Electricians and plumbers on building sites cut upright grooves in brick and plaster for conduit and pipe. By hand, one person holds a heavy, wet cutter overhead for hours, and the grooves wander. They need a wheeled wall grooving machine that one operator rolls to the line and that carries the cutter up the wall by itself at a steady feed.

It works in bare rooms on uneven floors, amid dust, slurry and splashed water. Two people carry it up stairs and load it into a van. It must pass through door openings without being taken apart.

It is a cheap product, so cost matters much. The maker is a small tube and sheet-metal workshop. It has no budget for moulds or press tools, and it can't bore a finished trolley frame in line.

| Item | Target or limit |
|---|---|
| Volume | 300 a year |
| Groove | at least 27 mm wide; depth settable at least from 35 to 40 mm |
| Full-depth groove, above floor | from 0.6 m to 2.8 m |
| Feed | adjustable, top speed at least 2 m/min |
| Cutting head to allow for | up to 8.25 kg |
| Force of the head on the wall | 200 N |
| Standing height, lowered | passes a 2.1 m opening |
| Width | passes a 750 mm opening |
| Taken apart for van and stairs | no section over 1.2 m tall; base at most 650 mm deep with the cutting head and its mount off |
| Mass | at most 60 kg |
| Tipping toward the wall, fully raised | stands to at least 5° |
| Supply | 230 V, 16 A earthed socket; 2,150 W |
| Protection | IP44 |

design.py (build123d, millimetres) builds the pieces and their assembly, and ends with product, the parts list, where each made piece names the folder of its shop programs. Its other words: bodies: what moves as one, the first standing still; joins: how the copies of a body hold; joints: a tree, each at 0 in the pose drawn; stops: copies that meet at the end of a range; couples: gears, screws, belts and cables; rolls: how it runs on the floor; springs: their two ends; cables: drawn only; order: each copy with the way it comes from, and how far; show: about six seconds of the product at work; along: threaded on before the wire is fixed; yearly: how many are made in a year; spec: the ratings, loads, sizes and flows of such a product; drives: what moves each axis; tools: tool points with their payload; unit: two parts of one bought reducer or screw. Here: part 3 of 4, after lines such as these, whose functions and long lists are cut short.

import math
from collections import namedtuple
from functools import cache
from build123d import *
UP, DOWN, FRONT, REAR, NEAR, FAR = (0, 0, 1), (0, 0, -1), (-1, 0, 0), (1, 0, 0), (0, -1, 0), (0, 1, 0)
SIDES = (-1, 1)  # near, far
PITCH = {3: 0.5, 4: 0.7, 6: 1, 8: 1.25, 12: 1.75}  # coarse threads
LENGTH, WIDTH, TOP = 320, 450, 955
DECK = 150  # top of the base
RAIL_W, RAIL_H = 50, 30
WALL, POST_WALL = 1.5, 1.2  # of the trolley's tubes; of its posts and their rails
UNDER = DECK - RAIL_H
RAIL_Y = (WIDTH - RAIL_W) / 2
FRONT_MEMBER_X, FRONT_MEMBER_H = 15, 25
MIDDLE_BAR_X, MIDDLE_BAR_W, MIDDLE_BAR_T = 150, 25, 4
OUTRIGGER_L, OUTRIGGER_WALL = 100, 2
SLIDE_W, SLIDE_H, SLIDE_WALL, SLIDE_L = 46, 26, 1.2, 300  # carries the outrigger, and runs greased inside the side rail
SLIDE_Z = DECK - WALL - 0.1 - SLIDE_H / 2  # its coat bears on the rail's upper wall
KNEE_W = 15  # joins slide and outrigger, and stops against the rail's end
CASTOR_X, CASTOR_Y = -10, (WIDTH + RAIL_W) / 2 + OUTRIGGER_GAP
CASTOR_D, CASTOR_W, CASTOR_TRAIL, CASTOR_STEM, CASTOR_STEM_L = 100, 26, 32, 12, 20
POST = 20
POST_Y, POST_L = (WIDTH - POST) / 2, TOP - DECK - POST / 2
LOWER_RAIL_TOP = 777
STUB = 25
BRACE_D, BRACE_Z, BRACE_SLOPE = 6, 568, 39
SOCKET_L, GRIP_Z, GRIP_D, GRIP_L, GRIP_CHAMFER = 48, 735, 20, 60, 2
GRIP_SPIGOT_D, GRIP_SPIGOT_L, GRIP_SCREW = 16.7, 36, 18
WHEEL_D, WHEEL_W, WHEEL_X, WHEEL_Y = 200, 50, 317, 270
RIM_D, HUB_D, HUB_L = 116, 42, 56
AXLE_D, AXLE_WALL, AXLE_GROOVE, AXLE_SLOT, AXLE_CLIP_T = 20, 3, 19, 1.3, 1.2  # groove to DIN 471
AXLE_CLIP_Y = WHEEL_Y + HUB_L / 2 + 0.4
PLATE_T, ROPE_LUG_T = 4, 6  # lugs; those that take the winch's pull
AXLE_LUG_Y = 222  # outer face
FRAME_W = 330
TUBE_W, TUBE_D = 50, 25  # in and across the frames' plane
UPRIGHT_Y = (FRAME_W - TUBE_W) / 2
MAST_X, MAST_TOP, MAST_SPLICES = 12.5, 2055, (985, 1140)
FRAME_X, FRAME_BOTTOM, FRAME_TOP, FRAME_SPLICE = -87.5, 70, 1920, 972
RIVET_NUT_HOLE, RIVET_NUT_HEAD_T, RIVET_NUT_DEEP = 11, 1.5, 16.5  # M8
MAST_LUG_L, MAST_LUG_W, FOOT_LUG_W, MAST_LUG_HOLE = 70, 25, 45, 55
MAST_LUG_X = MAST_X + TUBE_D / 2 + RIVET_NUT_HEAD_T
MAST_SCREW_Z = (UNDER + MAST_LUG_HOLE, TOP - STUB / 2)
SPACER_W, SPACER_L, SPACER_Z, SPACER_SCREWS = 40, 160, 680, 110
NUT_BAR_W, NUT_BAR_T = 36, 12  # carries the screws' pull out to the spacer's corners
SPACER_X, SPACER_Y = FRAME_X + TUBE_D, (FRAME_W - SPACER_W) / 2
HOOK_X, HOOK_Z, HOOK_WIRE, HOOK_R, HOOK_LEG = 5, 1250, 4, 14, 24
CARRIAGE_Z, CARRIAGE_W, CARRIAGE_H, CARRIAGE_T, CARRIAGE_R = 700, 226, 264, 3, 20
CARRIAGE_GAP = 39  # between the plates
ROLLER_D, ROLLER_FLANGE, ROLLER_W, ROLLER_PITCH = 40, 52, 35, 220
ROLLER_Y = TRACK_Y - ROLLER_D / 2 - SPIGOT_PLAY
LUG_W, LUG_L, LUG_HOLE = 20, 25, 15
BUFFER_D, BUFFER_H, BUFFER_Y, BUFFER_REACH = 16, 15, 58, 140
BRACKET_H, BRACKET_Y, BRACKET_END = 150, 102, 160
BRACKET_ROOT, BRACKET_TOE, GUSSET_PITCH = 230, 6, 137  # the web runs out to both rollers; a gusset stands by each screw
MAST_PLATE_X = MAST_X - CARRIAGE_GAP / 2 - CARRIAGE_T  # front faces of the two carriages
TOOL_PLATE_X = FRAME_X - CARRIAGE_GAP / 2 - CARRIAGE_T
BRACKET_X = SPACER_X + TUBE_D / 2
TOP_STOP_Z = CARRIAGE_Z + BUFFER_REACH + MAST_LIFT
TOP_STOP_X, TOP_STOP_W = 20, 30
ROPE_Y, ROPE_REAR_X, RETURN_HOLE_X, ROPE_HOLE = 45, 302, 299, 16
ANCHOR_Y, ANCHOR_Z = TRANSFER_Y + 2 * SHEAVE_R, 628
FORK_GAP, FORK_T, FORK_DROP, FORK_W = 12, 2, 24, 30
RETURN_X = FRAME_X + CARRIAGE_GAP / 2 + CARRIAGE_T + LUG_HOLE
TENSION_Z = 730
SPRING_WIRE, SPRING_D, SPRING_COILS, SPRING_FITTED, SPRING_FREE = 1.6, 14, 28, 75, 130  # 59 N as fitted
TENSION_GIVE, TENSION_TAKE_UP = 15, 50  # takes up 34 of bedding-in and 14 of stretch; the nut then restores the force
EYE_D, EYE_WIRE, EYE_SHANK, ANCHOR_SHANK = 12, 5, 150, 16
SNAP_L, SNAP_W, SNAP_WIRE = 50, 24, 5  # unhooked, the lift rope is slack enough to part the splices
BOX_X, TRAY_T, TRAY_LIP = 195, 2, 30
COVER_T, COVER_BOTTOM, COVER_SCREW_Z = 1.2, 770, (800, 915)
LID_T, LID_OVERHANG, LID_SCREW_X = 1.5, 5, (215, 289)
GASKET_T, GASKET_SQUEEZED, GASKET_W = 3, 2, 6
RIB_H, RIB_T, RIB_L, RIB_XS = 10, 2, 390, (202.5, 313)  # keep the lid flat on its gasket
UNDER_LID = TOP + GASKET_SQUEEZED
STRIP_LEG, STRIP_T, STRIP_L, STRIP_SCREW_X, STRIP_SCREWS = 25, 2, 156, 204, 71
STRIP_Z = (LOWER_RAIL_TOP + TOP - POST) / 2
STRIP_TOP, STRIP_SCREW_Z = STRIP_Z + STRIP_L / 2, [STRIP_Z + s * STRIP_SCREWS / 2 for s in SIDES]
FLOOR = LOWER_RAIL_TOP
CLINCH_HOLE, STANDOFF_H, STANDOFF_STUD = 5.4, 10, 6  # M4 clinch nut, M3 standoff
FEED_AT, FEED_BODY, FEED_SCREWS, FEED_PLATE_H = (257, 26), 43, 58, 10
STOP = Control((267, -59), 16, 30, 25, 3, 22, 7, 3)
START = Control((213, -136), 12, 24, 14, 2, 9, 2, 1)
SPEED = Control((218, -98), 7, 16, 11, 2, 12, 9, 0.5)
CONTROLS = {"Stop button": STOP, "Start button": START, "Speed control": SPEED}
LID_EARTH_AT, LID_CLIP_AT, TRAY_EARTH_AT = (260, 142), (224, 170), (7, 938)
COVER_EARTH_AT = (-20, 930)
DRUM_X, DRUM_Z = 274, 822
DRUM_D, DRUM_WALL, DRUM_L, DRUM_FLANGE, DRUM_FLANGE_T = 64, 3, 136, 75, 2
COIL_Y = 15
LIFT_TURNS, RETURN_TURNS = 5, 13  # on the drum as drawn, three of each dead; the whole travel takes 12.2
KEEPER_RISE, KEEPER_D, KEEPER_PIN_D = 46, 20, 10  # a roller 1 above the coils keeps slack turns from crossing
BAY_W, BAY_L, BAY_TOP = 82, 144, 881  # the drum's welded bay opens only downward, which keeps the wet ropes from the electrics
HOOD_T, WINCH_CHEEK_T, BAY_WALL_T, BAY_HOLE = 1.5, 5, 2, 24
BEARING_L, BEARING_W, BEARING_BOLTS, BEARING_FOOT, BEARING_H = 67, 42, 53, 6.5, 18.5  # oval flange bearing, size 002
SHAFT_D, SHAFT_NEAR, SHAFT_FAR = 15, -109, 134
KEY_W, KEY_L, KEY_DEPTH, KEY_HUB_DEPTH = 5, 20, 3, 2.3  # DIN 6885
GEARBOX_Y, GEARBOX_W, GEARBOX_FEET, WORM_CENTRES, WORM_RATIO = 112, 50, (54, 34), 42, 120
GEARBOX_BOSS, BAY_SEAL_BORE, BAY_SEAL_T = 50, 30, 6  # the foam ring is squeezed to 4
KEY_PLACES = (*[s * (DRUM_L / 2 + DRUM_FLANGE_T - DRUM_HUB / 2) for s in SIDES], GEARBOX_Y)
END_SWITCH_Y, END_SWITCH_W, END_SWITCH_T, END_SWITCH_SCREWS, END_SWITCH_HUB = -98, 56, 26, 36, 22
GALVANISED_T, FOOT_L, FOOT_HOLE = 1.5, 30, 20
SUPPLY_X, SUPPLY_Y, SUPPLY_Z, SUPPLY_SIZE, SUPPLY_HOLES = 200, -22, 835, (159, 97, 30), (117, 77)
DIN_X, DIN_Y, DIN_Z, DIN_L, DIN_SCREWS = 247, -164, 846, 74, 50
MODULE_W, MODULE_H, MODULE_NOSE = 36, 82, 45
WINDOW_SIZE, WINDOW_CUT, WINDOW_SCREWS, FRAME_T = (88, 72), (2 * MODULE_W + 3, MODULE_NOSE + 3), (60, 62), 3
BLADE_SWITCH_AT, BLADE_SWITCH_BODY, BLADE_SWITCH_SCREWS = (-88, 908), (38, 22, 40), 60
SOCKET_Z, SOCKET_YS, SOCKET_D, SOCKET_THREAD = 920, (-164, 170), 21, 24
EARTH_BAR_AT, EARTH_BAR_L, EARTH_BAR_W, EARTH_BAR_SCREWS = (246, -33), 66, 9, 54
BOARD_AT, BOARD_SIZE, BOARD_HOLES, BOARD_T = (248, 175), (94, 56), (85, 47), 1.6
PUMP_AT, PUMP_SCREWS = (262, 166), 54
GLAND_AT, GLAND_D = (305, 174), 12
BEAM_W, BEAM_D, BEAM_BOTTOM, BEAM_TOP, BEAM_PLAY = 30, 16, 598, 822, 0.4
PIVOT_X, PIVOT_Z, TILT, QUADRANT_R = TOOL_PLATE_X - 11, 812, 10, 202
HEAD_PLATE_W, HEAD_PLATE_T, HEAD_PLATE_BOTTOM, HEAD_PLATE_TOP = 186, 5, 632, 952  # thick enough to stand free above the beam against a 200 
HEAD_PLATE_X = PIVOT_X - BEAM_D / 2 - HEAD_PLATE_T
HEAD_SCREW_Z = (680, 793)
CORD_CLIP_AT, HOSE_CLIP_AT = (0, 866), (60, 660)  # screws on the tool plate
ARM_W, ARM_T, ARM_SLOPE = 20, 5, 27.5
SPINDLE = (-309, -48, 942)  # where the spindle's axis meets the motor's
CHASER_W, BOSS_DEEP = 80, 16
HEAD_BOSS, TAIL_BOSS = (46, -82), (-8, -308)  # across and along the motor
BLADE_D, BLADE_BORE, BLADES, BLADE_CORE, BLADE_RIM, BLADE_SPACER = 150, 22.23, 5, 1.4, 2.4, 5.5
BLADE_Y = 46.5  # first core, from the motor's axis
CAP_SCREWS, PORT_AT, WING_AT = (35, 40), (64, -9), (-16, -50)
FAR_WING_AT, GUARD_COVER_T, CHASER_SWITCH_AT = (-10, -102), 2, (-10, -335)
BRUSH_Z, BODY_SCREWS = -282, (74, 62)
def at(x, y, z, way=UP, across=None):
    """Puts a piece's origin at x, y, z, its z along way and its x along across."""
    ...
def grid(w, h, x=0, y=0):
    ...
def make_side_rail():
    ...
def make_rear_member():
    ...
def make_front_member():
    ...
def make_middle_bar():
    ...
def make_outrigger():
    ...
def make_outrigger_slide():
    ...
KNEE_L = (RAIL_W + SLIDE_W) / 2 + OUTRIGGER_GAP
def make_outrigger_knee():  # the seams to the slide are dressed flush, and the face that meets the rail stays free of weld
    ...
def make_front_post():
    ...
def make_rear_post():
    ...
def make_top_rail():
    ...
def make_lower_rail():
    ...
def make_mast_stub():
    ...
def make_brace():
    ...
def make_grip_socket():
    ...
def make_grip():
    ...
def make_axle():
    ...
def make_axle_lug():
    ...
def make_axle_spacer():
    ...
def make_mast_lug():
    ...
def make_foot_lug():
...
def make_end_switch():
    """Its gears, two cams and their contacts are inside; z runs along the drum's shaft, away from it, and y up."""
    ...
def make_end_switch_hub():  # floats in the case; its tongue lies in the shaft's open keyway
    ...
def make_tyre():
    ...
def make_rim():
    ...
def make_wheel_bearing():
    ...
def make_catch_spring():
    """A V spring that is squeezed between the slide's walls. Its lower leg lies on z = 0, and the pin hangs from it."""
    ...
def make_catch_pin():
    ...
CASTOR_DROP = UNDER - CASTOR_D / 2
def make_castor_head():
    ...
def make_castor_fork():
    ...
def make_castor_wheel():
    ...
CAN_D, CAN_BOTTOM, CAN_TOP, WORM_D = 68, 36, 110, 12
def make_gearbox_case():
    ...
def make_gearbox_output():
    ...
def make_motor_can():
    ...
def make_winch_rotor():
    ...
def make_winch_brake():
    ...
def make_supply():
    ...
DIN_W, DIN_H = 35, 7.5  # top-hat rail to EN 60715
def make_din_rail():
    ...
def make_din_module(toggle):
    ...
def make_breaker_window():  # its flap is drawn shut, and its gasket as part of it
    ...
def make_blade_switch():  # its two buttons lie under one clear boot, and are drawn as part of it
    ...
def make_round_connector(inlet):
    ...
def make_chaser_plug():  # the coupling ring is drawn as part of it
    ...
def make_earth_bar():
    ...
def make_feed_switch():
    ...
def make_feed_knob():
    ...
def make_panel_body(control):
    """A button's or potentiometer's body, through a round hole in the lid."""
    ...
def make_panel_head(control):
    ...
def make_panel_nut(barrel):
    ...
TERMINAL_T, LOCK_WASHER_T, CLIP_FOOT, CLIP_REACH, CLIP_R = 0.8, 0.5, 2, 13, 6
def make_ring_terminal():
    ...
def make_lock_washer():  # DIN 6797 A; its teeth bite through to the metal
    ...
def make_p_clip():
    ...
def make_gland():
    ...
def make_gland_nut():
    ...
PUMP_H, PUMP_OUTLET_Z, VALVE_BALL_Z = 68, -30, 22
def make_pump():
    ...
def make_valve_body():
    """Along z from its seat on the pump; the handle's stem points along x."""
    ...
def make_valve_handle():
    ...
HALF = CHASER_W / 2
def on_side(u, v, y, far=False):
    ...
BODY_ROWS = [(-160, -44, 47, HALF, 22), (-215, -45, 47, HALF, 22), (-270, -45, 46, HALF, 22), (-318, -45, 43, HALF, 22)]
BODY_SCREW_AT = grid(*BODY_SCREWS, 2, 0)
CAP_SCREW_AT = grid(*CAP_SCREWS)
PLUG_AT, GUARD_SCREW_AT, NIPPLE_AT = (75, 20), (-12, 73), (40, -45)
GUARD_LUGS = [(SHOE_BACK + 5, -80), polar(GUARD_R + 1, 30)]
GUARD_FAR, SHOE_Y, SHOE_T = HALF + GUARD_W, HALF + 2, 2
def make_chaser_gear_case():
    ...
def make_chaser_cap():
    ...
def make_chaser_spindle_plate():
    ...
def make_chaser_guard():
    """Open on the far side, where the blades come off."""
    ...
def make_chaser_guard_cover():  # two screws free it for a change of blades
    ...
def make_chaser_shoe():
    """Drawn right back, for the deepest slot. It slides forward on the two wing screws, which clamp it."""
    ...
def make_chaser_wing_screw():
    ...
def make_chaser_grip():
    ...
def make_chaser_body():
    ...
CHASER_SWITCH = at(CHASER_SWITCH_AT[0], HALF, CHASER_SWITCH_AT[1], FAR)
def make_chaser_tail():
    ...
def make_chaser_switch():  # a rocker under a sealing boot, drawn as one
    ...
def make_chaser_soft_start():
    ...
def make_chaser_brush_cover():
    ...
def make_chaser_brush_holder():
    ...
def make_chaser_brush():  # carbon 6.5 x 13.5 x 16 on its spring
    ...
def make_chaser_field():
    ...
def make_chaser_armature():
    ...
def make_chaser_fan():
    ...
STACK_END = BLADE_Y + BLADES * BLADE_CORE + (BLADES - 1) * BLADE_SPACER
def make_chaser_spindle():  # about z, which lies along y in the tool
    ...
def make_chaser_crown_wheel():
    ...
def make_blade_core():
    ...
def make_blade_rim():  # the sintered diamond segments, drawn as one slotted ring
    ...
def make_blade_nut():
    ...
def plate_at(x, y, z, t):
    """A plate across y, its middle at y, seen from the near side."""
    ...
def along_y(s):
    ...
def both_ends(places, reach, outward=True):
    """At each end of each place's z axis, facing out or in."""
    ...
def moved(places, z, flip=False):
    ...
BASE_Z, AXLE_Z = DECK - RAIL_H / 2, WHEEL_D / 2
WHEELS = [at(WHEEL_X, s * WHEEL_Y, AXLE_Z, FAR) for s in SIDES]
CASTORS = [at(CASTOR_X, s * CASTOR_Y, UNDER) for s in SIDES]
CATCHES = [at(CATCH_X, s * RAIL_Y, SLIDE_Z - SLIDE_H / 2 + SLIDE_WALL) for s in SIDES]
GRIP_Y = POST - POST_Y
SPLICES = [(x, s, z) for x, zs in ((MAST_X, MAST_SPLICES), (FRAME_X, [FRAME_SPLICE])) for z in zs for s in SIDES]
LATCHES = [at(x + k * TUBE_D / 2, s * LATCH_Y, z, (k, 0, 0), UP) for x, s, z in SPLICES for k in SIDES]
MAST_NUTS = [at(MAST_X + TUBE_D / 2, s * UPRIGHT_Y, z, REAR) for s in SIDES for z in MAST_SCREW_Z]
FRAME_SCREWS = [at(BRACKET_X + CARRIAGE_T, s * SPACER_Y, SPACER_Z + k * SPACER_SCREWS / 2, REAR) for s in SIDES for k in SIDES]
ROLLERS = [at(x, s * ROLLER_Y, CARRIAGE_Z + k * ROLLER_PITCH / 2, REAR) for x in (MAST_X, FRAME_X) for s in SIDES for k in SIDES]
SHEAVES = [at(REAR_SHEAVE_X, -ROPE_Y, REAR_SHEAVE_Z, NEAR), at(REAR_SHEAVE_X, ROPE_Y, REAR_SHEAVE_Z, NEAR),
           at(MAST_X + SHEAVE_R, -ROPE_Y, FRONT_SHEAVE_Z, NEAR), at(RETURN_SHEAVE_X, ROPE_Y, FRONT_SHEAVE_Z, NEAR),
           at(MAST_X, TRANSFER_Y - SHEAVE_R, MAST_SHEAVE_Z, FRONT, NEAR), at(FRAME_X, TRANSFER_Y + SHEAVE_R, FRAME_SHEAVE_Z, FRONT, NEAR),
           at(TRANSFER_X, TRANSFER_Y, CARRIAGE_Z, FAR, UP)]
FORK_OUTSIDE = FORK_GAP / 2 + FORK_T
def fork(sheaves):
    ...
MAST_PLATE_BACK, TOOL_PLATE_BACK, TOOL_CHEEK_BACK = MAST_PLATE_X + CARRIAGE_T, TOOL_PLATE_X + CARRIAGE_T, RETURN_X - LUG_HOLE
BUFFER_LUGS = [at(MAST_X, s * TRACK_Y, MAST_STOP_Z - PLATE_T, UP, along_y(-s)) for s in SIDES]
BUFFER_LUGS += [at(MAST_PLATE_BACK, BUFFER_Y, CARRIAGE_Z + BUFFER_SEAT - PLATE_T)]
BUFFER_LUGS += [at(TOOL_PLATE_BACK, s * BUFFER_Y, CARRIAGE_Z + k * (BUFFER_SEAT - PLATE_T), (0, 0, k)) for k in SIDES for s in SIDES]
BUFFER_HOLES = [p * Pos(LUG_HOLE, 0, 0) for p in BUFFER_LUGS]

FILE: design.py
ANCHOR_X, SPRING_Z = TOOL_PLATE_BACK + LUG_HOLE, TENSION_Z + ROPE_LUG_T
EYE_BOLTS = [at(ANCHOR_X, ANCHOR_Y, ANCHOR_Z + ROPE_LUG_T), at(RETURN_X, ROPE_Y, TENSION_Z - TENSION_TAKE_UP, DOWN)]
SNAP_HOOK, RETURN_EYE = moved(EYE_BOLTS, EYE_DROP + EYE_D / 2 - 0.05)
THIMBLES = [SNAP_HOOK * Pos(0, 0, SNAP_L - 2 * SNAP_WIRE + THIMBLE_R - 0.35) * Rot(0, 0, 90), RETURN_EYE * Pos(0, 0, THIMBLE_R - 0.35)]

DRUM = at(DRUM_X, 0, DRUM_Z, FAR, UP)
DRUM_ENDS = [at(DRUM_X, 0, DRUM_Z, along_y(s), UP) for s in SIDES]
DRUM_BEARING = DRUM_ENDS[0] * Pos(0, 0, BAY_L / 2 + WINCH_CHEEK_T)
KEEPER = at(DRUM_X, 0, DRUM_Z + KEEPER_RISE, FAR)
GEARBOX, WORM = at(DRUM_X, GEARBOX_Y, DRUM_Z), at(DRUM_X - WORM_CENTRES, GEARBOX_Y, DRUM_Z)
ON_LID = UNDER_LID + LID_T
BOARD_Z = FLOOR + STANDOFF_H
CONNECTORS = [at(COVER_X, y, SOCKET_Z, REAR, FAR) for y in SOCKET_YS]
VALVE = at(PUMP_AT[0], PUMP_AT[1] - 20, UNDER_FLOOR + PUMP_OUTLET_Z, NEAR, FRONT)
EARTH_STUDS = [at(BOX_X + TRAY_T, *TRAY_EARTH_AT, REAR, NEAR), at(*LID_EARTH_AT, UNDER_LID, DOWN, FRONT), at(LENGTH, *COVER_EARTH_AT, FRONT, NEAR)]
P_CLIPS = [at(*LID_CLIP_AT, UNDER_LID, DOWN), at(HEAD_PLATE_X + HEAD_PLATE_T, *CORD_CLIP_AT, REAR, DOWN), at(HEAD_PLATE_X, *HOSE_CLIP_AT, FRONT, FAR)]

ARM_YS = [SPINDLE[1] + s * (CHASER_W + ARM_T) / 2 for s in SIDES]
ARBOR = CHASER * at(0, 0, 0, FAR)
BLADE_SEATS = [ARBOR * Pos(0, 0, BLADE_Y + k * (BLADE_CORE + BLADE_SPACER)) for k in range(BLADES)]

PLACES = {
    # trolley
    "Side rail": [at(LENGTH / 2, s * RAIL_Y, BASE_Z, REAR) for s in SIDES],
    "Rear member": [at(LENGTH - RAIL_W / 2, 0, BASE_Z, NEAR)],
    "Front member": [at(FRONT_MEMBER_X, 0, UNDER - FRONT_MEMBER_H / 2, NEAR)],
    "Middle bar": [at(MIDDLE_BAR_X, 0, DECK - MIDDLE_BAR_T / 2, NEAR)],
    "Outrigger": [at(CASTOR_X, s * CASTOR_Y, BASE_Z, REAR) for s in SIDES],
    "Outrigger slide": [at(0, s * RAIL_Y, SLIDE_Z, REAR) for s in SIDES],
    "Outrigger knee": [at(-KNEE_W / 2, s * (RAIL_Y + (KNEE_L - SLIDE_W) / 2), SLIDE_Z, NEAR) for s in SIDES],

    "Catch spring": CATCHES, "Catch pin": CATCHES,
    "Front post": [at(POST / 2, s * POST_Y, DECK) for s in SIDES],
    "Rear post": [at(LENGTH - POST / 2, s * POST_Y, DECK) for s in SIDES],
    "Top rail": [at(LENGTH / 2, s * POST_Y, TOP - POST / 2, REAR) for s in SIDES],
    "Lower rail": [at(LENGTH / 2, s * POST_Y, LOWER_RAIL_TOP - POST / 2, REAR) for s in SIDES],
    "Mast stub": [at(MAST_LUG_X - STUB / 2, s * (FRAME_W / 2 + INNER_Y) / 2, TOP - STUB / 2, NEAR) for s in SIDES],
    "Foot lug": [at(MAST_LUG_X, s * UPRIGHT_Y, UNDER, REAR, UP) for s in SIDES],
    "Mast lug": [at(MAST_LUG_X, s * (UPRIGHT_Y + MAST_LUG_HOLE), MAST_SCREW_Z[1], REAR, along_y(-s)) for s in SIDES],
    "Brace": [at(LENGTH / 2, -POST_Y, BRACE_Z) * Rot(0, 90 + BRACE_SLOPE, 0) * Rot(0, 0, 90)],
    "Grip socket": [at(LENGTH - SOCKET_L, GRIP_Y, GRIP_Z, REAR)],
    "Grip": [at(LENGTH, GRIP_Y, GRIP_Z, REAR)],
    "Grip screw": [at(LENGTH - GRIP_SCREW, GRIP_Y, GRIP_Z - POST / 2, DOWN)],
    "Axle lug": [plate_at(WHEEL_X, s * (AXLE_LUG_Y - PLATE_T / 2), AXLE_Z, PLATE_T) for s in SIDES],
    "Axle": [at(WHEEL_X, 0, AXLE_Z, FAR)],
    "Axle spacer": [at(WHEEL_X, s * AXLE_LUG_Y, AXLE_Z, along_y(s)) for s in SIDES],
    "Axle circlip": [at(WHEEL_X, s * AXLE_CLIP_Y, AXLE_Z, along_y(s)) for s in SIDES],
    "Tyre": WHEELS, "Rim": WHEELS, "Wheel bearing": both_ends(WHEELS, HUB_L / 2),
    "Castor head": CASTORS, "Castor fork": CASTORS, "Castor nut": moved(CASTORS, OUTRIGGER_WALL),
    "Castor wheel": [p * at(CASTOR_TRAIL, 0, -CASTOR_DROP, FAR) for p in CASTORS],
    # sheaves and rope ends
    "Base cheek": fork(SHEAVES[:3]), "Return cheek": fork(SHEAVES[3:4]), "Top cheek": fork(SHEAVES[4:6]), "Transfer cheek": fork(SHEAVES[6:]),
    "Sheave": SHEAVES[:6], "Transfer sheave": SHEAVES[6:],
    "Sheave inner ring": moved(SHEAVES, BUSH_T - FORK_GAP / 2), "Sheave outer ring": moved(SHEAVES, BUSH_T - FORK_GAP / 2),
    "Sheave bush": both_ends(SHEAVES, FORK_GAP / 2 - BUSH_T),
    "Sheave bolt": moved(SHEAVES, FORK_OUTSIDE), "Sheave nut": moved(SHEAVES, -FORK_OUTSIDE, True),
    "Guard pin": [p * Pos(0, -SHEAVE_PIN_AT, 0) for p in SHEAVES[:4]] + [SHEAVES[6] * Pos(-TRANSFER_PIN_AT, 0, 0) * Rot(0, 0, -90)],
    "Anchor eye": EYE_BOLTS[:1], "Eye bolt": EYE_BOLTS[1:], "Snap hook": [SNAP_HOOK], "Snap hook gate": [SNAP_HOOK],
    "Thimble": THIMBLES, "Ferrule": moved(THIMBLES, THIMBLE_L),
    "Tension spring": [at(RETURN_X, ROPE_Y, SPRING_Z)], "Tension sleeve": [at(RETURN_X, ROPE_Y, SPRING_Z)],
    "Spring washer": [at(RETURN_X, ROPE_Y, SPRING_Z + SPRING_FITTED)],
    "Eye nut": [at(ANCHOR_X, ANCHOR_Y, ANCHOR_Z, DOWN), at(RETURN_X, ROPE_Y, SPRING_Z + SPRING_FITTED + WASHER_T)],
    # mast and moving frame
    "Mast lower upright": [at(MAST_X, s * UPRIGHT_Y, UNDER) for s in SIDES],
    "Mast extension": [at(MAST_X, s * UPRIGHT_Y, sum(MAST_SPLICES) / 2) for s in SIDES],
    "Mast upper upright": [at(MAST_X, s * UPRIGHT_Y, MAST_SPLICES[1], UP, (s, 0, 0)) for s in SIDES],
    "Frame lower upright": [at(FRAME_X, s * UPRIGHT_Y, FRAME_SPLICE, DOWN, (-s, 0, 0)) for s in SIDES],
    "Frame upper upright": [at(FRAME_X, s * UPRIGHT_Y, FRAME_SPLICE, UP, (s, 0, 0)) for s in SIDES],
    "Cross bar": [at(MAST_X, 0, MAST_TOP - TUBE_W / 2, NEAR), at(FRAME_X, 0, FRAME_TOP - TUBE_W / 2, NEAR), at(FRAME_X, 0, FRAME_BOTTOM + TUBE_W / 2, FAR)],
    "Splice spigot": [at(x, s * UPRIGHT_Y, z) for x, s, z in SPLICES],  # TIG plug-welded, centred in a jig
    "Latch": LATCHES, "Latch catch": LATCHES,
    "Rivet nut": MAST_NUTS,
    "Mast screw": moved(MAST_NUTS, RIVET_NUT_HEAD_T + PLATE_T), "Frame screw": FRAME_SCREWS,
    "Frame spacer": [at(SPACER_X, s * SPACER_Y, SPACER_Z) for s in SIDES],
    "Nut bar": [at(BRACKET_X - WALL - NUT_BAR_T / 2, s * SPACER_Y, SPACER_Z) for s in SIDES],
    "Spacer plug": [at(SPACER_X, s * SPACER_Y, SPACER_Z - SPACER_L / 2) for s in SIDES],
    "Stop lug": BUFFER_LUGS[:2], "Buffer": moved(BUFFER_HOLES, PLATE_T), "Buffer nut": moved(BUFFER_HOLES, 0, True),
    "Top stop plate": [at(TOP_STOP_X, BUFFER_Y, MAST_TOP - TUBE_W, REAR, DOWN)], "Top stop": [at(TOP_STOP_X, BUFFER_Y, TOP_STOP_Z, UP, FRONT)],
    "Cord hook": [at(HOOK_X, (FRAME_W + HOOK_WIRE) / 2, HOOK_Z, UP, NEAR)],
    # carriages
    "Mast carriage plate": [at(MAST_PLATE_X, 0, CARRIAGE_Z, REAR)], "Mast carriage back": [at(MAST_X + CARRIAGE_GAP / 2, 0, CARRIAGE_Z, REAR)],
    "Near frame bracket": [at(MAST_PLATE_X, 0, SPACER_Z, DOWN)], "Frame bracket": [at(MAST_PLATE_X, 0, SPACER_Z)],
    "Bracket gusset": [at(BRACKET_X + CARRIAGE_T, s * (BRACKET_Y + CARRIAGE_T), SPACER_Z + (k * GUSSET_PITCH - s * CARRIAGE_T) / 2, (0, 0, s)) for s in SIDES for k in SIDES],
    "Tool carriage plate": [at(TOOL_PLATE_X, 0, CARRIAGE_Z, REAR)],
    "Tool carriage strap": [at(FRAME_X + CARRIAGE_GAP / 2, -ROLLER_Y, CARRIAGE_Z, REAR)],
    "Tool carriage cheek": [at(FRAME_X + CARRIAGE_GAP / 2, 0, CARRIAGE_Z, REAR)],
    "Carriage lug": BUFFER_LUGS[2:], "Rope lug": [at(TOOL_PLATE_BACK, ANCHOR_Y, ANCHOR_Z), at(TOOL_CHEEK_BACK, ROPE_Y, TENSION_Z)],
    "Roller": ROLLERS, "Roller axle": ROLLERS, "Roller ring": moved(ROLLERS, ROLLER_W / 2),
    "Roller inner ring": both_ends(ROLLERS, ROLLER_W / 2, False), "Roller outer ring": both_ends(ROLLERS, ROLLER_W / 2, False),
    "Roller screw": both_ends(ROLLERS, CARRIAGE_GAP / 2 + CARRIAGE_T),
    # head
    "Pivot lug": [at(PIVOT_X, s * (BEAM_W / 2 + BEAM_PLAY + CARRIAGE_T / 2) - CARRIAGE_T / 2, PIVOT_Z, FAR, UP) for s in SIDES],
    "Quadrant": [at(PIVOT_X, BEAM_W / 2 + CARRIAGE_T, PIVOT_Z, NEAR)],
    "Tilt pin": [at(PIVOT_X, -BEAM_W / 2 - BEAM_PLAY - CARRIAGE_T, PIVOT_Z, NEAR)],
    "Tilt pin nut": [at(PIVOT_X, BEAM_W / 2 + BEAM_PLAY + CARRIAGE_T, PIVOT_Z, FAR)],
    "Clamp washer": [at(PIVOT_X, BEAM_W / 2 + CARRIAGE_T, PIVOT_Z - QUADRANT_R, FAR)],
    "Clamp screw": [at(PIVOT_X, BEAM_W / 2 + CARRIAGE_T + WASHER_T, PIVOT_Z - QUADRANT_R, FAR)],
    "Tool beam": [at(PIVOT_X, 0, PIVOT_Z)], "Tool plate": [at(HEAD_PLATE_X, 0, PIVOT_Z, REAR)],
    "Plate screw": [at(HEAD_PLATE_X, 0, z, FRONT) for z in HEAD_SCREW_Z],
    "Upper arm": [plate_at(HEAD_BOSS_AT.X, y, HEAD_BOSS_AT.Z, ARM_T) for y in ARM_YS],
    "Lower arm": [plate_at(TAIL_BOSS_AT.X, y, TAIL_BOSS_AT.Z, ARM_T) for y in ARM_YS],
    "Head screw": both_ends([CHASER * at(HEAD_BOSS[0], 0, HEAD_BOSS[1], FAR)], HALF + ARM_T),
    "Tail screw": both_ends([CHASER * at(TAIL_BOSS[0], 0, TAIL_BOSS[1], FAR)], HALF + ARM_T),
    # chaser
    **{f"Chaser {part}": [CHASER] for part in ("gear case", "cap", "spindle plate", "guard", "guard cover", "shoe", "grip", "body", "tail", "armature")},
    "Chaser wing screw": [CHASER * on_side(*WING_AT, -SHOE_Y - SHOE_T), CHASER * on_side(*FAR_WING_AT, SHOE_Y + SHOE_T, True)],
    "Chaser switch": [CHASER * CHASER_SWITCH],
    "Chaser cap screw": [CHASER * on_side(u, v, 3 - HALF) for u, v in CAP_SCREW_AT],
    "Chaser guard screw": [CHASER * on_side(u, v, y, True) for y, places in ((HALF + 2, CAP_SCREW_AT), (GUARD_FAR, GUARD_LUGS)) for u, v in places],
    "Chaser plug screw": [CHASER * on_side(*GUARD_SCREW_AT, HALF - 2), CHASER * on_side(*PLUG_AT, -4)],
    "Chaser body screw": [CHASER * at(x, y, BODY_ROWS[0][0], DOWN) for x, y in BODY_SCREW_AT],
    "Chaser brush cover": [CHASER * at(2, s * (HALF - 2), BRUSH_Z, along_y(s)) for s in SIDES],
    "Chaser brush holder": [CHASER * at(0, s * (HALF - 2), BRUSH_Z, along_y(s)) for s in SIDES],
    "Chaser brush": [CHASER * at(0, s * 14.05, BRUSH_Z, along_y(s)) for s in SIDES],
    "Chaser field": [CHASER * Pos(0, 0, -203)], "Chaser fan": [CHASER * Pos(0, 0, -108)], "Chaser soft start": [CHASER * Pos(0, 0, BODY_ROWS[-1][0])],
    "Chaser pinion bearing": [CHASER * Pos(0, 0, -48)], "Chaser end bearing": [CHASER * Pos(0, 0, -308), ARBOR * Pos(0, 0, -32)],
    "Chaser spindle bearing": moved([ARBOR], 20), "Chaser felt seal": moved([ARBOR], 31),
    "Chaser spindle": [ARBOR], "Chaser crown wheel": [ARBOR], "Blade core": BLADE_SEATS, "Blade rim": BLADE_SEATS,
    "Blade spacer": moved(BLADE_SEATS[:-1], BLADE_CORE), "Blade nut": moved([ARBOR], STACK_END),
    # winch
    "Tray": [Pos()], "Drum hood": [at(DRUM_X, 0, DRUM_Z)], "Bay side": [at(DRUM_X + BAY_W / 2 - HOOD_T, 0, FLOOR, REAR, FAR)],
    "Winch cheek": [at(DRUM_X, -BAY_L / 2, DRUM_Z, NEAR)], "Bay wall": [at(DRUM_X, BAY_L / 2 + BAY_WALL_T, DRUM_Z, NEAR)],
    "Bay seal": [DRUM * Pos(0, 0, BAY_L / 2 + BAY_WALL_T)],
    "Rope plate": [at(DRUM_X, 0, UNDER_FLOOR - COVER_T)], "Rope plate screw": [at(x, y, UNDER_FLOOR - COVER_T, DOWN) for x, y in ROPE_PLATE_SCREW_AT],
    "Keeper roller": [KEEPER], "Keeper pin": [KEEPER],
    "Keeper screw": [at(DRUM_X, s * (BAY_L / 2 + t), DRUM_Z + KEEPER_RISE, along_y(s)) for s, t in zip(SIDES, (WINCH_CHEEK_T, BAY_WALL_T))],
    "Drum shaft": [DRUM], "Drum barrel": [DRUM], "Drum flange": moved(DRUM_ENDS, DRUM_L / 2),
    "Lift rope coil": moved(DRUM_ENDS[:1], COIL_Y), "Return rope coil": moved(DRUM_ENDS[1:], COIL_Y),
    "Drum key": [at(DRUM_X, y, DRUM_Z + SHAFT_D / 2 - KEY_DEPTH, UP, FAR) for y in KEY_PLACES],
    "Drum spacer": moved(DRUM_ENDS, DRUM_L / 2 + DRUM_FLANGE_T),
    "Flange bearing": [DRUM_BEARING], "Flange bearing ring": [DRUM_BEARING], "Flange bearing grub": [DRUM_BEARING * p for p in GRUBS],
    "Bearing screw": [DRUM_BEARING * Pos(s * BEARING_BOLTS / 2, 0, BEARING_FOOT) for s in SIDES],
    "End switch": [at(DRUM_X, END_SWITCH_Y, DRUM_Z, NEAR)], "End switch hub": [at(DRUM_X, END_SWITCH_Y, DRUM_Z, NEAR, UP)],
    "Gearbox case": [GEARBOX], "Worm wheel": [GEARBOX], "Worm wheel bearing": both_ends([GEARBOX * at(0, 0, 0, FAR)], 13),
    "Winch rotor": [WORM], "Winch motor": moved([WORM], CAN_BOTTOM), "Winch brake": moved([WORM], CAN_TOP),
    "Worm bearing": moved([WORM], -29) + moved([WORM], CAN_BOTTOM - 7),
    "Gearbox screw": [at(x, y, UNDER_FLOOR, DOWN) for x, y in GEARBOX_SCREWS],
    # electrics and water
    "Supply bracket": [at(SUPPLY_X, SUPPLY_Y, FLOOR)], "Power supply": [at(SUPPLY_X + GALVANISED_T, SUPPLY_Y, SUPPLY_Z, REAR, NEAR)],
    "Supply screw": [at(SUPPLY_X, y, z, FRONT) for y, z in grid(*SUPPLY_HOLES, SUPPLY_Y, SUPPLY_Z)],
    "Rail bracket": [at(DIN_X, DIN_Y, FLOOR, UP, FRONT)], "DIN rail": [at(DIN_X, DIN_Y, DIN_Z, REAR)],
    "Rail screw": [at(DIN_X + 1, DIN_Y + s * DIN_SCREWS / 2, DIN_Z, REAR) for s in SIDES],
    "Breaker": [at(DIN_X + DIN_H, DIN_Y - MODULE_W / 2, DIN_Z, REAR)], "Contactor": [at(DIN_X + DIN_H, DIN_Y + MODULE_W / 2, DIN_Z, REAR)],
    "Clinch nut": [at(x, y, FLOOR + GALVANISED_T) for x, y in SUPPLY_SCREWS + DIN_FOOT_SCREWS],
    "Floor screw": [at(x, y, UNDER_FLOOR, DOWN) for x, y in FLOOR_SCREWS],
    "Pump screw": [at(x, y, UNDER_FLOOR - 3, DOWN) for x, y in PUMP_SCREW_AT],
    "Standoff": [at(x, y, FLOOR) for x, y in BOARD_SCREWS], "Standoff nut": [at(x, y, UNDER_FLOOR, DOWN) for x, y in BOARD_SCREWS],
    "Speed board": [at(*BOARD_AT, BOARD_Z)],
    "Board screw": [at(x, y, BOARD_Z + BOARD_T) for x, y in BOARD_SCREWS],
    "Gland": [at(*GLAND_AT, UNDER_FLOOR, DOWN, FAR)], "Gland nut": [at(*GLAND_AT, FLOOR, UP, FAR)],
    "Earth bar": [at(*EARTH_BAR_AT, BAY_TOP)], "Earth bar screw": [at(x, y, BAY_TOP + EARTH_BAR_W) for x, y in EARTH_BAR_SCREW_AT],
    "Water pump": [at(*PUMP_AT, UNDER_FLOOR)], "Water valve": [VALVE], "Valve handle": [VALVE],
    "Cover": [Pos()], "Cover screw": COVER_SCREWS,
    "Corner strip": [at(BOX_X - STRIP_T, s * (COVER_Y + STRIP_T), STRIP_Z, (0, 0, -s)) for s in SIDES],
    "Strip screw": [at(STRIP_SCREW_X, s * (COVER_Y + STRIP_T), z, along_y(s)) for s in SIDES for z in STRIP_SCREW_Z],
    "Mains inlet": CONNECTORS[:1], "Chaser outlet": CONNECTORS[1:], "Cord plug": CONNECTORS[1:],
    "Mains inlet nut": moved(CONNECTORS[:1], -COVER_T, True), "Chaser outlet nut": moved(CONNECTORS[1:], -COVER_T, True),
    "Breaker window": [at(COVER_X, DIN_Y, DIN_Z, REAR)], "Blade switch": [at(COVER_X, *BLADE_SWITCH_AT, REAR)],
    "Panel screw": [at(COVER_X + FRAME_T, y, z, REAR) for y, z in PANEL_SCREW_AT],
    "Lid gasket": [at(0, 0, UNDER_LID - GASKET_T)],
    "Lid rib": [at(x - RIB_T / 2, 0, UNDER_LID - RIB_H / 2, REAR) for x in RIB_XS],
    "Lid": [at(0, 0, UNDER_LID)], "Lid screw": [at(x, y, ON_LID) for x, y in LID_SCREWS],
    "Feed switch": [at(*FEED_AT, ON_LID)], "Feed knob": [at(*FEED_AT, ON_LID + FEED_PLATE_H)],
    "Feed switch screw": [at(x, y, ON_LID + 3) for x, y in FEED_SCREW_AT],
    **{name: [at(*c.at, ON_LID)] for name, c in CONTROLS.items()},
    **{f"{name} head": [at(*c.at, ON_LID + c.collar_h)] for name, c in CONTROLS.items()},
    **{f"{name} nut": [at(*c.at, UNDER_LID, DOWN)] for name, c in CONTROLS.items()},
    "Earth stud": [p * Pos(0, 0, -t) * Rot(180, 0, 0) for p, t in zip(EARTH_STUDS, (TRAY_T, LID_T, COVER_T))], "Earth lock washer": EARTH_STUDS,
    "Earth lug": moved(EARTH_STUDS, LOCK_WASHER_T),
    "Earth nut": moved(EARTH_STUDS, LOCK_WASHER_T + TERMINAL_T),
    "P-clip": P_CLIPS, "Clip nut": moved(P_CLIPS, CLIP_FOOT),
    "Lid clip screw": moved(P_CLIPS[:1], -LID_T, True), "Clip screw": moved(P_CLIPS[1:], -HEAD_PLATE_T, True),
}


def placed(name, piece):
    return [place * piece for place in PLACES[name]]


if __name__ == "__main__":
    assembly = Compound(children=[
        *placed("Side rail", make_side_rail()),  # Side rail
        *placed("Rear member", make_rear_member()),  # Rear member
        *placed("Front member", make_front_member()),  # Front member
        *placed("Middle bar", make_middle_bar()),  # Middle bar
        *placed("Outrigger", make_outrigger()),  # Outrigger
        *placed("Outrigger slide", make_outrigger_slide()),  # Outrigger slide
        *placed("Outrigger knee", make_outrigger_knee()),  # Outrigger knee
        *placed("Catch spring", make_catch_spring()),  # Catch spring
        *placed("Catch pin", make_catch_pin()),  # Catch pin
        *placed("Front post", make_front_post()),  # Front post
        *placed("Rear post", make_rear_post()),  # Rear post
        *placed("Top rail", make_top_rail()),  # Top rail
        *placed("Lower rail", make_lower_rail()),  # Lower rail
        *placed("Mast stub", make_mast_stub()),  # Mast stub
        *placed("Foot lug", make_foot_lug()),  # Foot lug
        *placed("Mast lug", make_mast_lug()),  # Mast lug
        *placed("Brace", make_brace()),  # Brace
        *placed("Grip socket", make_grip_socket()),  # Grip socket
        *placed("Grip", make_grip()),  # Grip
        *placed("Grip screw", make_screw("pan", 4.2, 13)),  # Grip screw
        *placed("Axle lug", make_axle_lug()),  # Axle lug
        *placed("Axle", make_axle()),  # Axle
        *placed("Axle spacer", make_axle_spacer()),  # Axle spacer
        *placed("Axle circlip", make_circlip(AXLE_GROOVE, AXLE_CLIP_T, 2.6)),  # Axle circlip
        *placed("Tyre", make_tyre()),  # Tyre
        *placed("Rim", make_rim()),  # Rim
        *placed("Wheel bearing", make_wheel_bearing()),  # Wheel bearing
        *placed("Castor head", make_castor_head()),  # Castor head
        *placed("Castor fork", make_castor_fork()),  # Castor fork
        *placed("Castor wheel", make_castor_wheel()),  # Castor wheel
        *placed("Castor nut", make_nut(CASTOR_STEM, True)),  # Castor nut
        *placed("Base cheek", make_base_cheek()),  # Base cheek
        *placed("Top cheek", make_top_cheek()),  # Top cheek
        *placed("Return cheek", make_return_cheek()),  # Return cheek
        *placed("Transfer cheek", make_transfer_cheek()),  # Transfer cheek
        *placed("Sheave", make_sheave()),  # Sheave
        *placed("Transfer sheave", make_transfer_sheave()),  # Transfer sheave
        *placed("Sheave inner ring", make_inner_ring("608")),  # Sheave inner ring
        *placed("Sheave outer ring", make_outer_ring("608")),  # Sheave outer ring
        *placed("Sheave bush", make_sheave_bush()),  # Sheave bush
        *placed("Sheave bolt", make_hex_bolt(6, 25)),  # Sheave bolt
        *placed("Sheave nut", make_nut(6, True)),  # Sheave nut
        *placed("Anchor eye", make_eye_bolt(ANCHOR_SHANK)),  # Anchor eye
        *placed("Eye bolt", make_eye_bolt(EYE_SHANK)),  # Eye bolt
        *placed("Thimble", make_thimble()),  # Thimble
        *placed("Ferrule", make_ferrule()),  # Ferrule
        *placed("Snap hook", make_snap_hook()),  # Snap hook
        *placed("Snap hook gate", make_snap_hook_gate()),  # Snap hook gate
        *placed("Guard pin", make_guard_pin()),  # Guard pin
        *placed("Tension spring", make_tension_spring()),  # Tension spring
        *placed("Tension sleeve", make_tension_sleeve()),  # Tension sleeve
        *placed("Spring washer", make_washer(6, 3)),  # Spring washer
        *placed("Eye nut", make_nut(6, True)),  # Eye nut
        *placed("Mast lower upright", make_mast_lower_upright()),  # Mast lower upright
        *placed("Mast extension", make_mast_extension()),  # Mast extension
        *placed("Mast upper upright", make_mast_upper_upright()),  # Mast upper upright
        *placed("Frame lower upright", make_frame_lower_upright()),  # Frame lower upright
        *placed("Frame upper upright", make_frame_upper_upright()),  # Frame upper upright
        *placed("Cross bar", make_cross_bar()),  # Cross bar
        *placed("Splice spigot", make_splice_spigot()),  # Splice spigot
        *placed("Latch", make_latch()),  # Latch
        *placed("Latch catch", make_latch_catch()),  # Latch catch
        *placed("Rivet nut", make_rivet_nut()),  # Rivet nut
        *placed("Mast screw", make_hex_bolt(8, 20)),  # Mast screw
        *placed("Frame screw", make_screw("button", 8, 20)),  # Frame screw
        *placed("Frame spacer", make_frame_spacer()),  # Frame spacer
        *placed("Nut bar", make_nut_bar()),  # Nut bar
        *placed("Spacer plug", make_spacer_plug()),  # Spacer plug
        *placed("Stop lug", make_stop_lug()),  # Stop lug
        *placed("Buffer", make_buffer()),  # Buffer
        *placed("Buffer nut", make_nut(6, True)),  # Buffer nut
        *placed("Top stop plate", make_top_stop_plate()),  # Top stop plate
        *placed("Top stop", make_top_stop()),  # Top stop
        *placed("Cord hook", make_cord_hook()),  # Cord hook

        *placed("Mast carriage plate", make_mast_carriage_plate()),  # Mast carriage plate
        *placed("Mast carriage back", make_mast_carriage_back()),  # Mast carriage back
        *placed("Near frame bracket", make_near_frame_bracket()),  # Near frame bracket
        *placed("Frame bracket", make_frame_bracket()),  # Frame bracket
        *placed("Bracket gusset", make_bracket_gusset()),  # Bracket gusset
        *placed("Tool carriage plate", make_tool_carriage_plate()),  # Tool carriage plate
        *placed("Tool carriage strap", make_tool_carriage_strap()),  # Tool carriage strap
        *placed("Tool carriage cheek", make_tool_carriage_cheek()),  # Tool carriage cheek
        *placed("Carriage lug", make_stop_lug()),  # Carriage lug
        *placed("Rope lug", make_rope_lug()),  # Rope lug
        *placed("Roller", make_roller()),  # Roller
        *placed("Roller axle", make_roller_axle()),  # Roller axle
        *placed("Roller ring", make_roller_ring()),  # Roller ring
        *placed("Roller inner ring", make_inner_ring("6000")),  # Roller inner ring
        *placed("Roller outer ring", make_outer_ring("6000")),  # Roller outer ring
        *placed("Roller screw", make_screw("button", 6, 12)),  # Roller screw
        *placed("Pivot lug", make_pivot_lug()),  # Pivot lug
        *placed("Quadrant", make_quadrant()),  # Quadrant
        *placed("Tilt pin", make_hex_bolt(6, 45)),  # Tilt pin
        *placed("Tilt pin nut", make_nut(6, True)),  # Tilt pin nut
        *placed("Clamp washer", make_washer(8)),  # Clamp washer
        *placed("Clamp screw", make_hex_bolt(8, 25)),  # Clamp screw
        *placed("Tool beam", make_tool_beam()),  # Tool beam
        *placed("Tool plate", make_tool_plate()),  # Tool plate
        *placed("Plate screw", make_screw("button", 8, 20)),  # Plate screw
        *placed("Upper arm", make_upper_arm()),  # Upper arm
        *placed("Lower arm", make_lower_arm()),  # Lower arm
        *placed("Head screw", make_screw("button", 8, 16)),  # Head screw
        *placed("Tail screw", make_screw("button", 6, 20)),  # Tail screw
        *placed("Chaser gear case", make_chaser_gear_case()),  # Chaser gear case
        *placed("Chaser cap", make_chaser_cap()),  # Chaser cap
        *placed("Chaser spindle plate", make_chaser_spindle_plate()),  # Chaser spindle plate
        *placed("Chaser guard", make_chaser_guard()),  # Chaser guard
        *placed("Chaser guard cover", make_chaser_guard_cover()),  # Chaser guard cover
        *placed("Chaser shoe", make_chaser_shoe()),  # Chaser shoe
        *placed("Chaser grip", make_chaser_grip()),  # Chaser grip
        *placed("Chaser body", make_chaser_body()),  # Chaser body
        *placed("Chaser tail", make_chaser_tail()),  # Chaser tail
        *placed("Chaser armature", make_chaser_armature()),  # Chaser armature
        *placed("Chaser wing screw", make_chaser_wing_screw()),  # Chaser wing screw
        *placed("Chaser cap screw", make_screw("pan", 4, 10)),  # Chaser cap screw
        *placed("Chaser guard screw", make_screw("pan", 4, 12)),  # Chaser guard screw
        *placed("Chaser plug screw", make_screw("pan", 4, 5)),  # Chaser plug screw
        *placed("Chaser body screw", make_screw("pan", 4, 45)),  # Chaser body screw
        *placed("Chaser brush cover", make_chaser_brush_cover()),  # Chaser brush cover
        *placed("Chaser brush holder", make_chaser_brush_holder()),  # Chaser brush holder
        *placed("Chaser brush", make_chaser_brush()),  # Chaser brush
        *placed("Chaser field", make_chaser_field()),  # Chaser field
        *placed("Chaser fan", make_chaser_fan()),  # Chaser fan
        *placed("Chaser switch", make_chaser_switch()),  # Chaser switch
        *placed("Chaser soft start", make_chaser_soft_start()),  # Chaser soft start
        *placed("Chaser pinion bearing", make_sealed_bearing("6201")),  # Chaser pinion bearing
        *placed("Chaser end bearing", make_sealed_bearing("608")),  # Chaser end bearing
        *placed("Chaser spindle bearing", make_sealed_bearing("6202")),  # Chaser spindle bearing
        *placed("Chaser felt seal", make_ring(15, 24, 5)),  # Chaser felt seal
        *placed("Chaser spindle", make_chaser_spindle()),  # Chaser spindle
        *placed("Chaser crown wheel", make_chaser_crown_wheel()),  # Chaser crown wheel
        *placed("Blade core", make_blade_core()),  # Blade core
        *placed("Blade rim", make_blade_rim()),  # Blade rim
        *placed("Blade spacer", make_ring(BLADE_BORE, 40, BLADE_SPACER)),  # Blade spacer
        *placed("Blade nut", make_blade_nut()),  # Blade nut
        *placed("Tray", make_tray()),  # Tray
        *placed("Drum hood", make_drum_hood()),  # Drum hood
        *placed("Bay side", make_bay_side()),  # Bay side
        *placed("Winch cheek", make_winch_cheek()),  # Winch cheek
        *placed("Bay wall", make_bay_wall()),  # Bay wall
        *placed("Bay seal", make_ring(BAY_SEAL_BORE, GEARBOX_BOSS, BAY_SEAL_T)),  # Bay seal
        *placed("Rope plate", make_rope_plate()),  # Rope plate
        *placed("Rope plate screw", make_screw("pan", 4.2, 9.5)),  # Rope plate screw
        *placed("Keeper roller", make_keeper_roller()),  # Keeper roller
        *placed("Keeper pin", make_keeper_pin()),  # Keeper pin
        *placed("Keeper screw", make_screw("button", 6, 12)),  # Keeper screw
        *placed("Drum shaft", make_drum_shaft()),  # Drum shaft
        *placed("Drum barrel", make_drum_barrel()),  # Drum barrel
        *placed("Drum flange", make_drum_flange()),  # Drum flange
        *placed("Lift rope coil", make_rope_coil(LIFT_TURNS)),  # Lift rope coil
        *placed("Return rope coil", make_rope_coil(RETURN_TURNS)),  # Return rope coil
        *placed("Drum key", make_key()),  # Drum key
        *placed("Drum spacer", make_drum_spacer()),  # Drum spacer
        *placed("Flange bearing", make_flange_bearing()),  # Flange bearing
        *placed("Flange bearing ring", make_flange_bearing_ring()),  # Flange bearing ring
        *placed("Flange bearing grub", make_grub_screw()),  # Flange bearing grub
        *placed("Bearing screw", make_screw("cap", 6, 12)),  # Bearing screw
        *placed("End switch", make_end_switch()),  # End switch
        *placed("End switch hub", make_end_switch_hub()),  # End switch hub
        *placed("Gearbox case", make_gearbox_case()),  # Gearbox case
        *placed("Worm wheel", make_gearbox_output()),  # Worm wheel
        *placed("Worm wheel bearing", make_sealed_bearing("6805")),  # Worm wheel bearing
        *placed("Winch rotor", make_winch_rotor()),  # Winch rotor
        *placed("Winch motor", make_motor_can()),  # Winch motor
        *placed("Winch brake", make_winch_brake()),  # Winch brake
        *placed("Worm bearing", make_sealed_bearing("608")),  # Worm bearing
        *placed("Gearbox screw", make_hex_bolt(6, 12)),  # Gearbox screw
        *placed("Supply bracket", make_supply_bracket()),  # Supply bracket
        *placed("Power supply", make_supply()),  # Power supply
        *placed("Supply screw", make_screw("pan", 3, 5)),  # Supply screw
        *placed("Rail bracket", make_rail_bracket()),  # Rail bracket
        *placed("DIN rail", make_din_rail()),  # DIN rail
        *placed("Rail screw", make_screw("pan", 4.2, 9.5)),  # Rail screw
        *placed("Breaker", make_din_module(True)),  # Breaker
        *placed("Contactor", make_din_module(False)),  # Contactor
        *placed("Clinch nut", make_clinch_nut()),  # Clinch nut
        *placed("Floor screw", make_screw("pan", 4, 8)),  # Floor screw
        *placed("Pump screw", make_screw("pan", 4.2, 9.5)),  # Pump screw
        *placed("Standoff", make_standoff()),  # Standoff
        *placed("Standoff nut", make_nut(3)),  # Standoff nut
        *placed("Speed board", make_speed_board()),  # Speed board
        *placed("Board screw", make_screw("pan", 3, 6)),  # Board screw
        *placed("Gland", make_gland()),  # Gland
        *placed("Gland nut", make_gland_nut()),  # Gland nut
        *placed("Earth bar", make_earth_bar()),  # Earth bar
        *placed("Earth bar screw", make_screw("pan", 4.2, 16)),  # Earth bar screw
        *placed("Water pump", make_pump()),  # Water pump
        *placed("Water valve", make_valve_body()),  # Water valve
        *placed("Valve handle", make_valve_handle()),  # Valve handle
        *placed("Cover", make_cover()),  # Cover
        *placed("Cover screw", make_screw("pan", 4.2, 9.5)),  # Cover screw
        *placed("Corner strip", make_corner_strip()),  # Corner strip
        *placed("Strip screw", make_screw("pan", 4.2, 9.5)),  # Strip screw
        *placed("Mains inlet", make_round_connector(True)),  # Mains inlet
        *placed("Mains inlet nut", make_panel_nut(SOCKET_D)),  # Mains inlet nut
        *placed("Chaser outlet", make_round_connector(False)),  # Chaser outlet
        *placed("Chaser outlet nut", make_panel_nut(SOCKET_D)),  # Chaser outlet nut
        *placed("Cord plug", make_chaser_plug()),  # Cord plug
        *placed("Breaker window", make_breaker_window()),  # Breaker window
        *placed("Blade switch", make_blade_switch()),  # Blade switch
        *placed("Panel screw", make_screw("pan", 4.2, 9.5)),  # Panel screw
        *placed("Lid", make_lid()),  # Lid
        *placed("Lid rib", make_lid_rib()),  # Lid rib
        *placed("Lid gasket", make_lid_gasket()),  # Lid gasket
        *placed("Lid screw", make_screw("pan", 4.2, 9.5)),  # Lid screw
        *placed("Feed switch", make_feed_switch()),  # Feed switch
        *placed("Feed knob", make_feed_knob()),  # Feed knob
        *placed("Feed switch screw", make_screw("pan", 4.2, 9.5)),  # Feed switch screw
        *placed("Stop button", make_panel_body(STOP)),  # Stop button
        *placed("Stop button head", make_panel_head(STOP)),  # Stop button head
        *placed("Stop button nut", make_panel_nut(STOP.barrel)),  # Stop button nut
        *placed("Start button", make_panel_body(START)),  # Start button
        *placed("Start button head", make_panel_head(START)),  # Start button head
        *placed("Start button nut", make_panel_nut(START.barrel)),  # Start button nut
        *placed("Speed control", make_panel_body(SPEED)),  # Speed control
        *placed("Speed control head", make_panel_head(SPEED)),  # Speed control head
        *placed("Speed control nut", make_panel_nut(SPEED.barrel)),  # Speed control nut
        *placed("Earth stud", make_screw("pan", 4, 10)),  # Earth stud
        *placed("Earth lock washer", make_lock_washer()),  # Earth lock washer
        *placed("Earth lug", make_ring_terminal()),  # Earth lug
        *placed("Earth nut", make_nut(4, True)),  # Earth nut
        *placed("P-clip", make_p_clip()),  # P-clip
        *placed("Lid clip screw", make_screw("pan", 4, 8)),  # Lid clip screw
        *placed("Clip screw", make_screw("pan", 4, 12)),  # Clip screw
        *placed("Clip nut", make_nut(4)),  # Clip nut
    ])


# ================================================================ product
def nth(name, *numbers):
    return [f"{name}-{n}" for n in numbers]


def every(*names):
    return [f"{name}-{n + 1}" for name in names for n in range(len(PLACES[name]))]


def share(name, k, of):
    """The k-th of so many equal shares of a piece's copies."""
    size = len(PLACES[name]) // of
    return every(name)[k * size:(k + 1) * size]


def xyz(vector):
    return [round(v, 3) for v in vector]


def thread(male, d, place, length, pitch=None):
    """A thread that runs from a place against its z."""
    return {"male": male, "d": d, "pitch": pitch or PITCH[d], "from": xyz(place.position), "to": xyz((place * Pos(0, 0, -length)).position)}


def made(material, finish, *names, folder=None, **more):
    return {name: {"folder": folder or name.lower().replace(" ", "_"), "material": material, "finish": finish, **more} for name in names}


def standard(size, *names):
    return {name: {"bought": size} for name in names}


def unit(title, *parts):
    """A bought unit; each part is (name, material, finish, grams) and what else it needs."""
    return {name: {"bought": title, "material": material, "finish": finish, "grams": grams, **(more[0] if more else {})}
            for name, material, finish, grams, *more in parts}


S235, DC01, STAINLESS, ALLOY, BRIGHT = "mild steel S235", "steel DC01", "stainless steel 304", "aluminium 6061-T6", "free-cutting steel 11SMnPb30"
TEAL, BLACK, POLISHED, ZINC, CAST = "#1195b6 paint", "#15191c paint", "polished stainless steel", "zinc steel", "aluminium A380"
RED, BLUE, DARK = "#c8283c plastic", "#1f3f94 plastic", "black plastic"
SPRINGY = {"flexible": True}

PIECES = {
    **made(S235, TEAL, "Side rail", "Rear member", "Front member", "Middle bar", "Outrigger", "Front post", "Rear post", "Top rail", "Lower rail",
           "Mast stub", "Foot lug", "Mast lug", "Grip socket", "Axle lug", "Base cheek", "Winch cheek", "Return cheek", "Axle"),
    **made(DC01, TEAL, "Tray", "Drum hood", "Bay side", "Bay wall", "Rope plate", "Cover", "Lid", "Lid rib"),
    **made("foam", "black rubber", "Lid gasket"),  # closed-cell EPDM, self-adhesive
    **made(S235, ZINC, "Axle spacer", "Drum barrel", "Drum flange", "Drum spacer"),
    **made(S235, BLACK, "Mast carriage plate", "Mast carriage back", "Near frame bracket", "Frame bracket", "Bracket gusset", "Tool carriage plate",
           "Tool carriage strap", "Tool carriage cheek", "Carriage lug", "Rope lug", "Transfer cheek", "Pivot lug", "Quadrant"),
    **made(STAINLESS, POLISHED, "Mast lower upright", "Mast extension", "Mast upper upright", "Frame lower upright", "Frame upper upright",
           "Cross bar", "Frame spacer"),
    **made(STAINLESS, "stainless steel", "Splice spigot", "Top cheek", "Stop lug", "Top stop plate", "Top stop", "Cord hook", "Tension sleeve"),
    **made("aluminium 5052-H32", "aluminium", "Tool plate", "Upper arm", "Lower arm"),
    **made(S235, BLACK, "Brace"),
    **made(BRIGHT, ZINC, "Sheave"),
    **made(BRIGHT, "blackened steel", "Sheave bush", "Roller axle", "Roller ring", "Keeper pin"),
    **made("steel C45", "blackened steel", "Drum shaft"),
    **made("acetal (POM)", DARK, "Grip", "Roller", "Transfer sheave", "Keeper roller"),
    **made(ALLOY, "aluminium", "Nut bar", "Tool beam"),
    **made("aluminium 6063-T6", "aluminium", "Corner strip"),
    **made("galvanised steel DX51D", ZINC, "Supply bracket", "Rail bracket"),
    **made(STAINLESS, "stainless steel", "Tension spring"),
    **made("FR4", "green", "Speed board"),
    **made(S235, TEAL, "Outrigger slide", "Outrigger knee"),
    **standard("TAPPING 4.2x13", "Grip screw"), **standard("TAPPING 4.2x16", "Earth bar screw"),
    **standard("TAPPING 4.2x9.5", "Rail screw", "Cover screw", "Strip screw", "Lid screw", "Feed switch screw", "Pump screw", "Rope plate screw", "Panel screw"),
    **standard("ISO4017 M6x12", "Gearbox screw"), **standard("ISO4017 M6x25", "Sheave bolt"), **standard("ISO4017 M6x45", "Tilt pin"),
    **standard("ISO4017 M8x20", "Mast screw"), **standard("ISO4017 M8x25", "Clamp screw"), **standard("ISO4762 M6x12", "Bearing screw"),
    **standard("ISO7380 M6x12", "Roller screw", "Keeper screw"), **standard("ISO7380 M6x20", "Tail screw"),
    **standard("ISO7380 M8x16", "Head screw"), **standard("ISO7380 M8x20", "Frame screw", "Plate screw"),
    **standard("ISO7045 M3x5", "Supply screw"), **standard("ISO7045 M3x6", "Board screw"), **standard("ISO7045 M4x8", "Floor screw", "Lid clip screw"),
    **standard("ISO7045 M4x10", "Earth stud"), **standard("ISO7045 M4x12", "Clip screw"),
    **standard("ISO4032 M3", "Standoff nut"), **standard("ISO4032 M4", "Clip nut"),
    **standard("ISO10511 M4", "Earth nut"), **standard("ISO7040 M12", "Castor nut"),
    **standard("ISO7040 M6", "Sheave nut", "Eye nut", "Buffer nut", "Tilt pin nut"), **standard("ISO7089 M8", "Clamp washer"),
    **standard("GLAND M12", "Gland"), **standard("ISO4035 M12x1.5", "Gland nut"),
    **standard("CLINCH M4", "Clinch nut"),
    **unit("brass spacer pillar M3 x 10, male to female",
           ("Standoff", "brass", "brass", 2, {"threads": [thread(True, 3, at(0, 0, 0), STANDOFF_STUD), thread(False, 3, at(0, 0, STANDOFF_H), 7)]})),
    **standard("BEARING 608", "Sheave inner ring", "Sheave outer ring"), **standard("BEARING 6000", "Roller inner ring", "Roller outer ring"),
    **unit("self-aligning oval flange bearing KFL002, sealed, shaft 15, bolts 53 apart",
           ("Flange bearing", "zinc", "zinc", 75), ("Flange bearing ring", "steel", "steel", 28, {"threads": [thread(False, GRUB_D, p, GRUB_L) for p in GRUBS]}),
           ("Flange bearing grub", "steel", "blackened steel", 0.3, {"threads": [thread(True, GRUB_D, at(0, 0, 0), GRUB_L)]})),
    **unit("large washer ISO7093 M6, 18 x 1.6, zinc steel", ("Spring washer", ZINC, ZINC, 2.8)),
    **unit("slotted spring pin ISO 8752 3 x 16, stainless", ("Guard pin", "stainless spring steel 301", "stainless steel", 0.5, SPRINGY)),
    **unit("shaft circlip DIN 471 20 x 1.2, groove 19 x 1.3", ("Axle circlip", "spring steel", "blackened steel", 1.3, SPRINGY)),
    **unit("parallel key DIN6885 A 5 x 5 x 20, steel C45", ("Drum key", "steel C45", "steel", 3.7)),
    **unit("blind rivet nut M8, flat head, sheet 0.5-3, steel", ("Rivet nut", ZINC, ZINC, 6.7, {"threads": [thread(False, 8, at(0, 0, -8.5), 8)]})),
    **unit("trolley wheel 200 x 50, solid rubber tyre, steel rim, ball bearings for a 20 axle, 150 kg",
           ("Tyre", "rubber", "#2b2d2e rubber", 900), ("Rim", "steel", "#b01e32 paint", 420), ("Wheel bearing", "steel", "#4a4644 steel", 45)),
    **unit("swivel castor 100 x 26, nylon wheel, stem M12 x 20, 80 kg",
           ("Castor head", ZINC, ZINC, 80, {"threads": [thread(True, CASTOR_STEM, at(0, 0, CASTOR_STEM_L), CASTOR_STEM_L)]}),
           ("Castor fork", ZINC, ZINC, 155), ("Castor wheel", "PA6", "#e8e6c8 plastic", 140)),
    **unit("snap pin for telescoping tube, head 8 x 7 on a V spring that opens to 35, stainless",
           ("Catch spring", "stainless spring steel 301", "stainless steel", 5, SPRINGY), ("Catch pin", STAINLESS, "stainless steel", 2.5)),
    **unit("weld-on toggle latch 56 x 20 with catch plate, stainless, 500 N", ("Latch", STAINLESS, POLISHED, 14), ("Latch catch", STAINLESS, POLISHED, 3)),
    **unit("tube end plug for 40 x 25 x 1.5, tall head", ("Spacer plug", "LDPE", RED, 9)),
    **unit("rubber buffer 16 x 15, stud M6 x 12", ("Buffer", "rubber on a steel stud", "black rubber", 8, {"threads": [thread(True, 6, at(0, 0, 0), 12)]})),
    **unit("eye bolt M6 x 16, stainless", ("Anchor eye", STAINLESS, "stainless steel", 15, {"threads": [thread(True, 6, at(0, 0, 0), ANCHOR_SHANK)]})),
    **unit("eye bolt M6 x 150, stainless", ("Eye bolt", STAINLESS, "stainless steel", 40, {"threads": [thread(True, 6, at(0, 0, 0), EYE_SHANK)]})),
    **unit("snap hook with screw gate 50 x 5, stainless, 120 kg", ("Snap hook", STAINLESS, "stainless steel", 14), ("Snap hook gate", STAINLESS, "stainless steel", 5)),
    **unit("eye on 3 mm wire rope, with thimble and pressed ferrule to EN 13411-3", ("Thimble", STAINLESS, "stainless steel", 5), ("Ferrule", "copper", "copper", 3.5)),
    **unit("wire rope 3 mm 7 x 19 stainless, 5.7 kN, 8 m, with swaged stop", ("Lift rope coil", STAINLESS, "stainless steel", 45)),
    **unit("wire rope 3 mm 7 x 19 stainless, 5.7 kN, 5 m, with swaged stop", ("Return rope coil", STAINLESS, "stainless steel", 110)),
    **unit("geared rotary limit switch 15:1, two settable cams, 3 A 250 V, IP65",
           ("End switch", "PA6", "#d8b81e plastic", 150, {"threads": [thread(False, 4, p, 10) for p in END_SWITCH_TAPS]}), ("End switch hub", "acetal", DARK, 5)),
    **unit("self-adhesive ring of closed-cell EPDM foam 50 x 30 x 6", ("Bay seal", "foam", "black rubber", 1.1)),
    **unit("worm gearbox 120:1, self-locking, hollow output 15, with 24 V 90 W 1440 rpm motor and spring brake",
           ("Gearbox case", CAST, "grey paint", 560, {"threads": [thread(False, 6, at(x, y, FLOOR - DRUM_Z, DOWN), 12) for x, y in grid(*GEARBOX_FEET)]}),
           ("Worm wheel", "phosphor bronze", "bronze", 470), ("Worm wheel bearing", "steel", "steel", 22), ("Worm bearing", "steel", "steel", 12),
           ("Winch motor", "steel", "black paint", 620), ("Winch rotor", "steel", "copper", 680), ("Winch brake", "steel", "black paint", 260)),
    **unit("enclosed power supply 24 V 150 W, 6.5 A, current-limited, 159 x 97 x 30",
           ("Power supply", "aluminium", "aluminium", 480, {"threads": [thread(False, 3, at(x, y, 0, DOWN), 4) for x, y in grid(*SUPPLY_HOLES)]})),
    **unit("top-hat rail 35 x 7.5, EN 60715, 74 long", ("DIN rail", ZINC, ZINC, 24)),
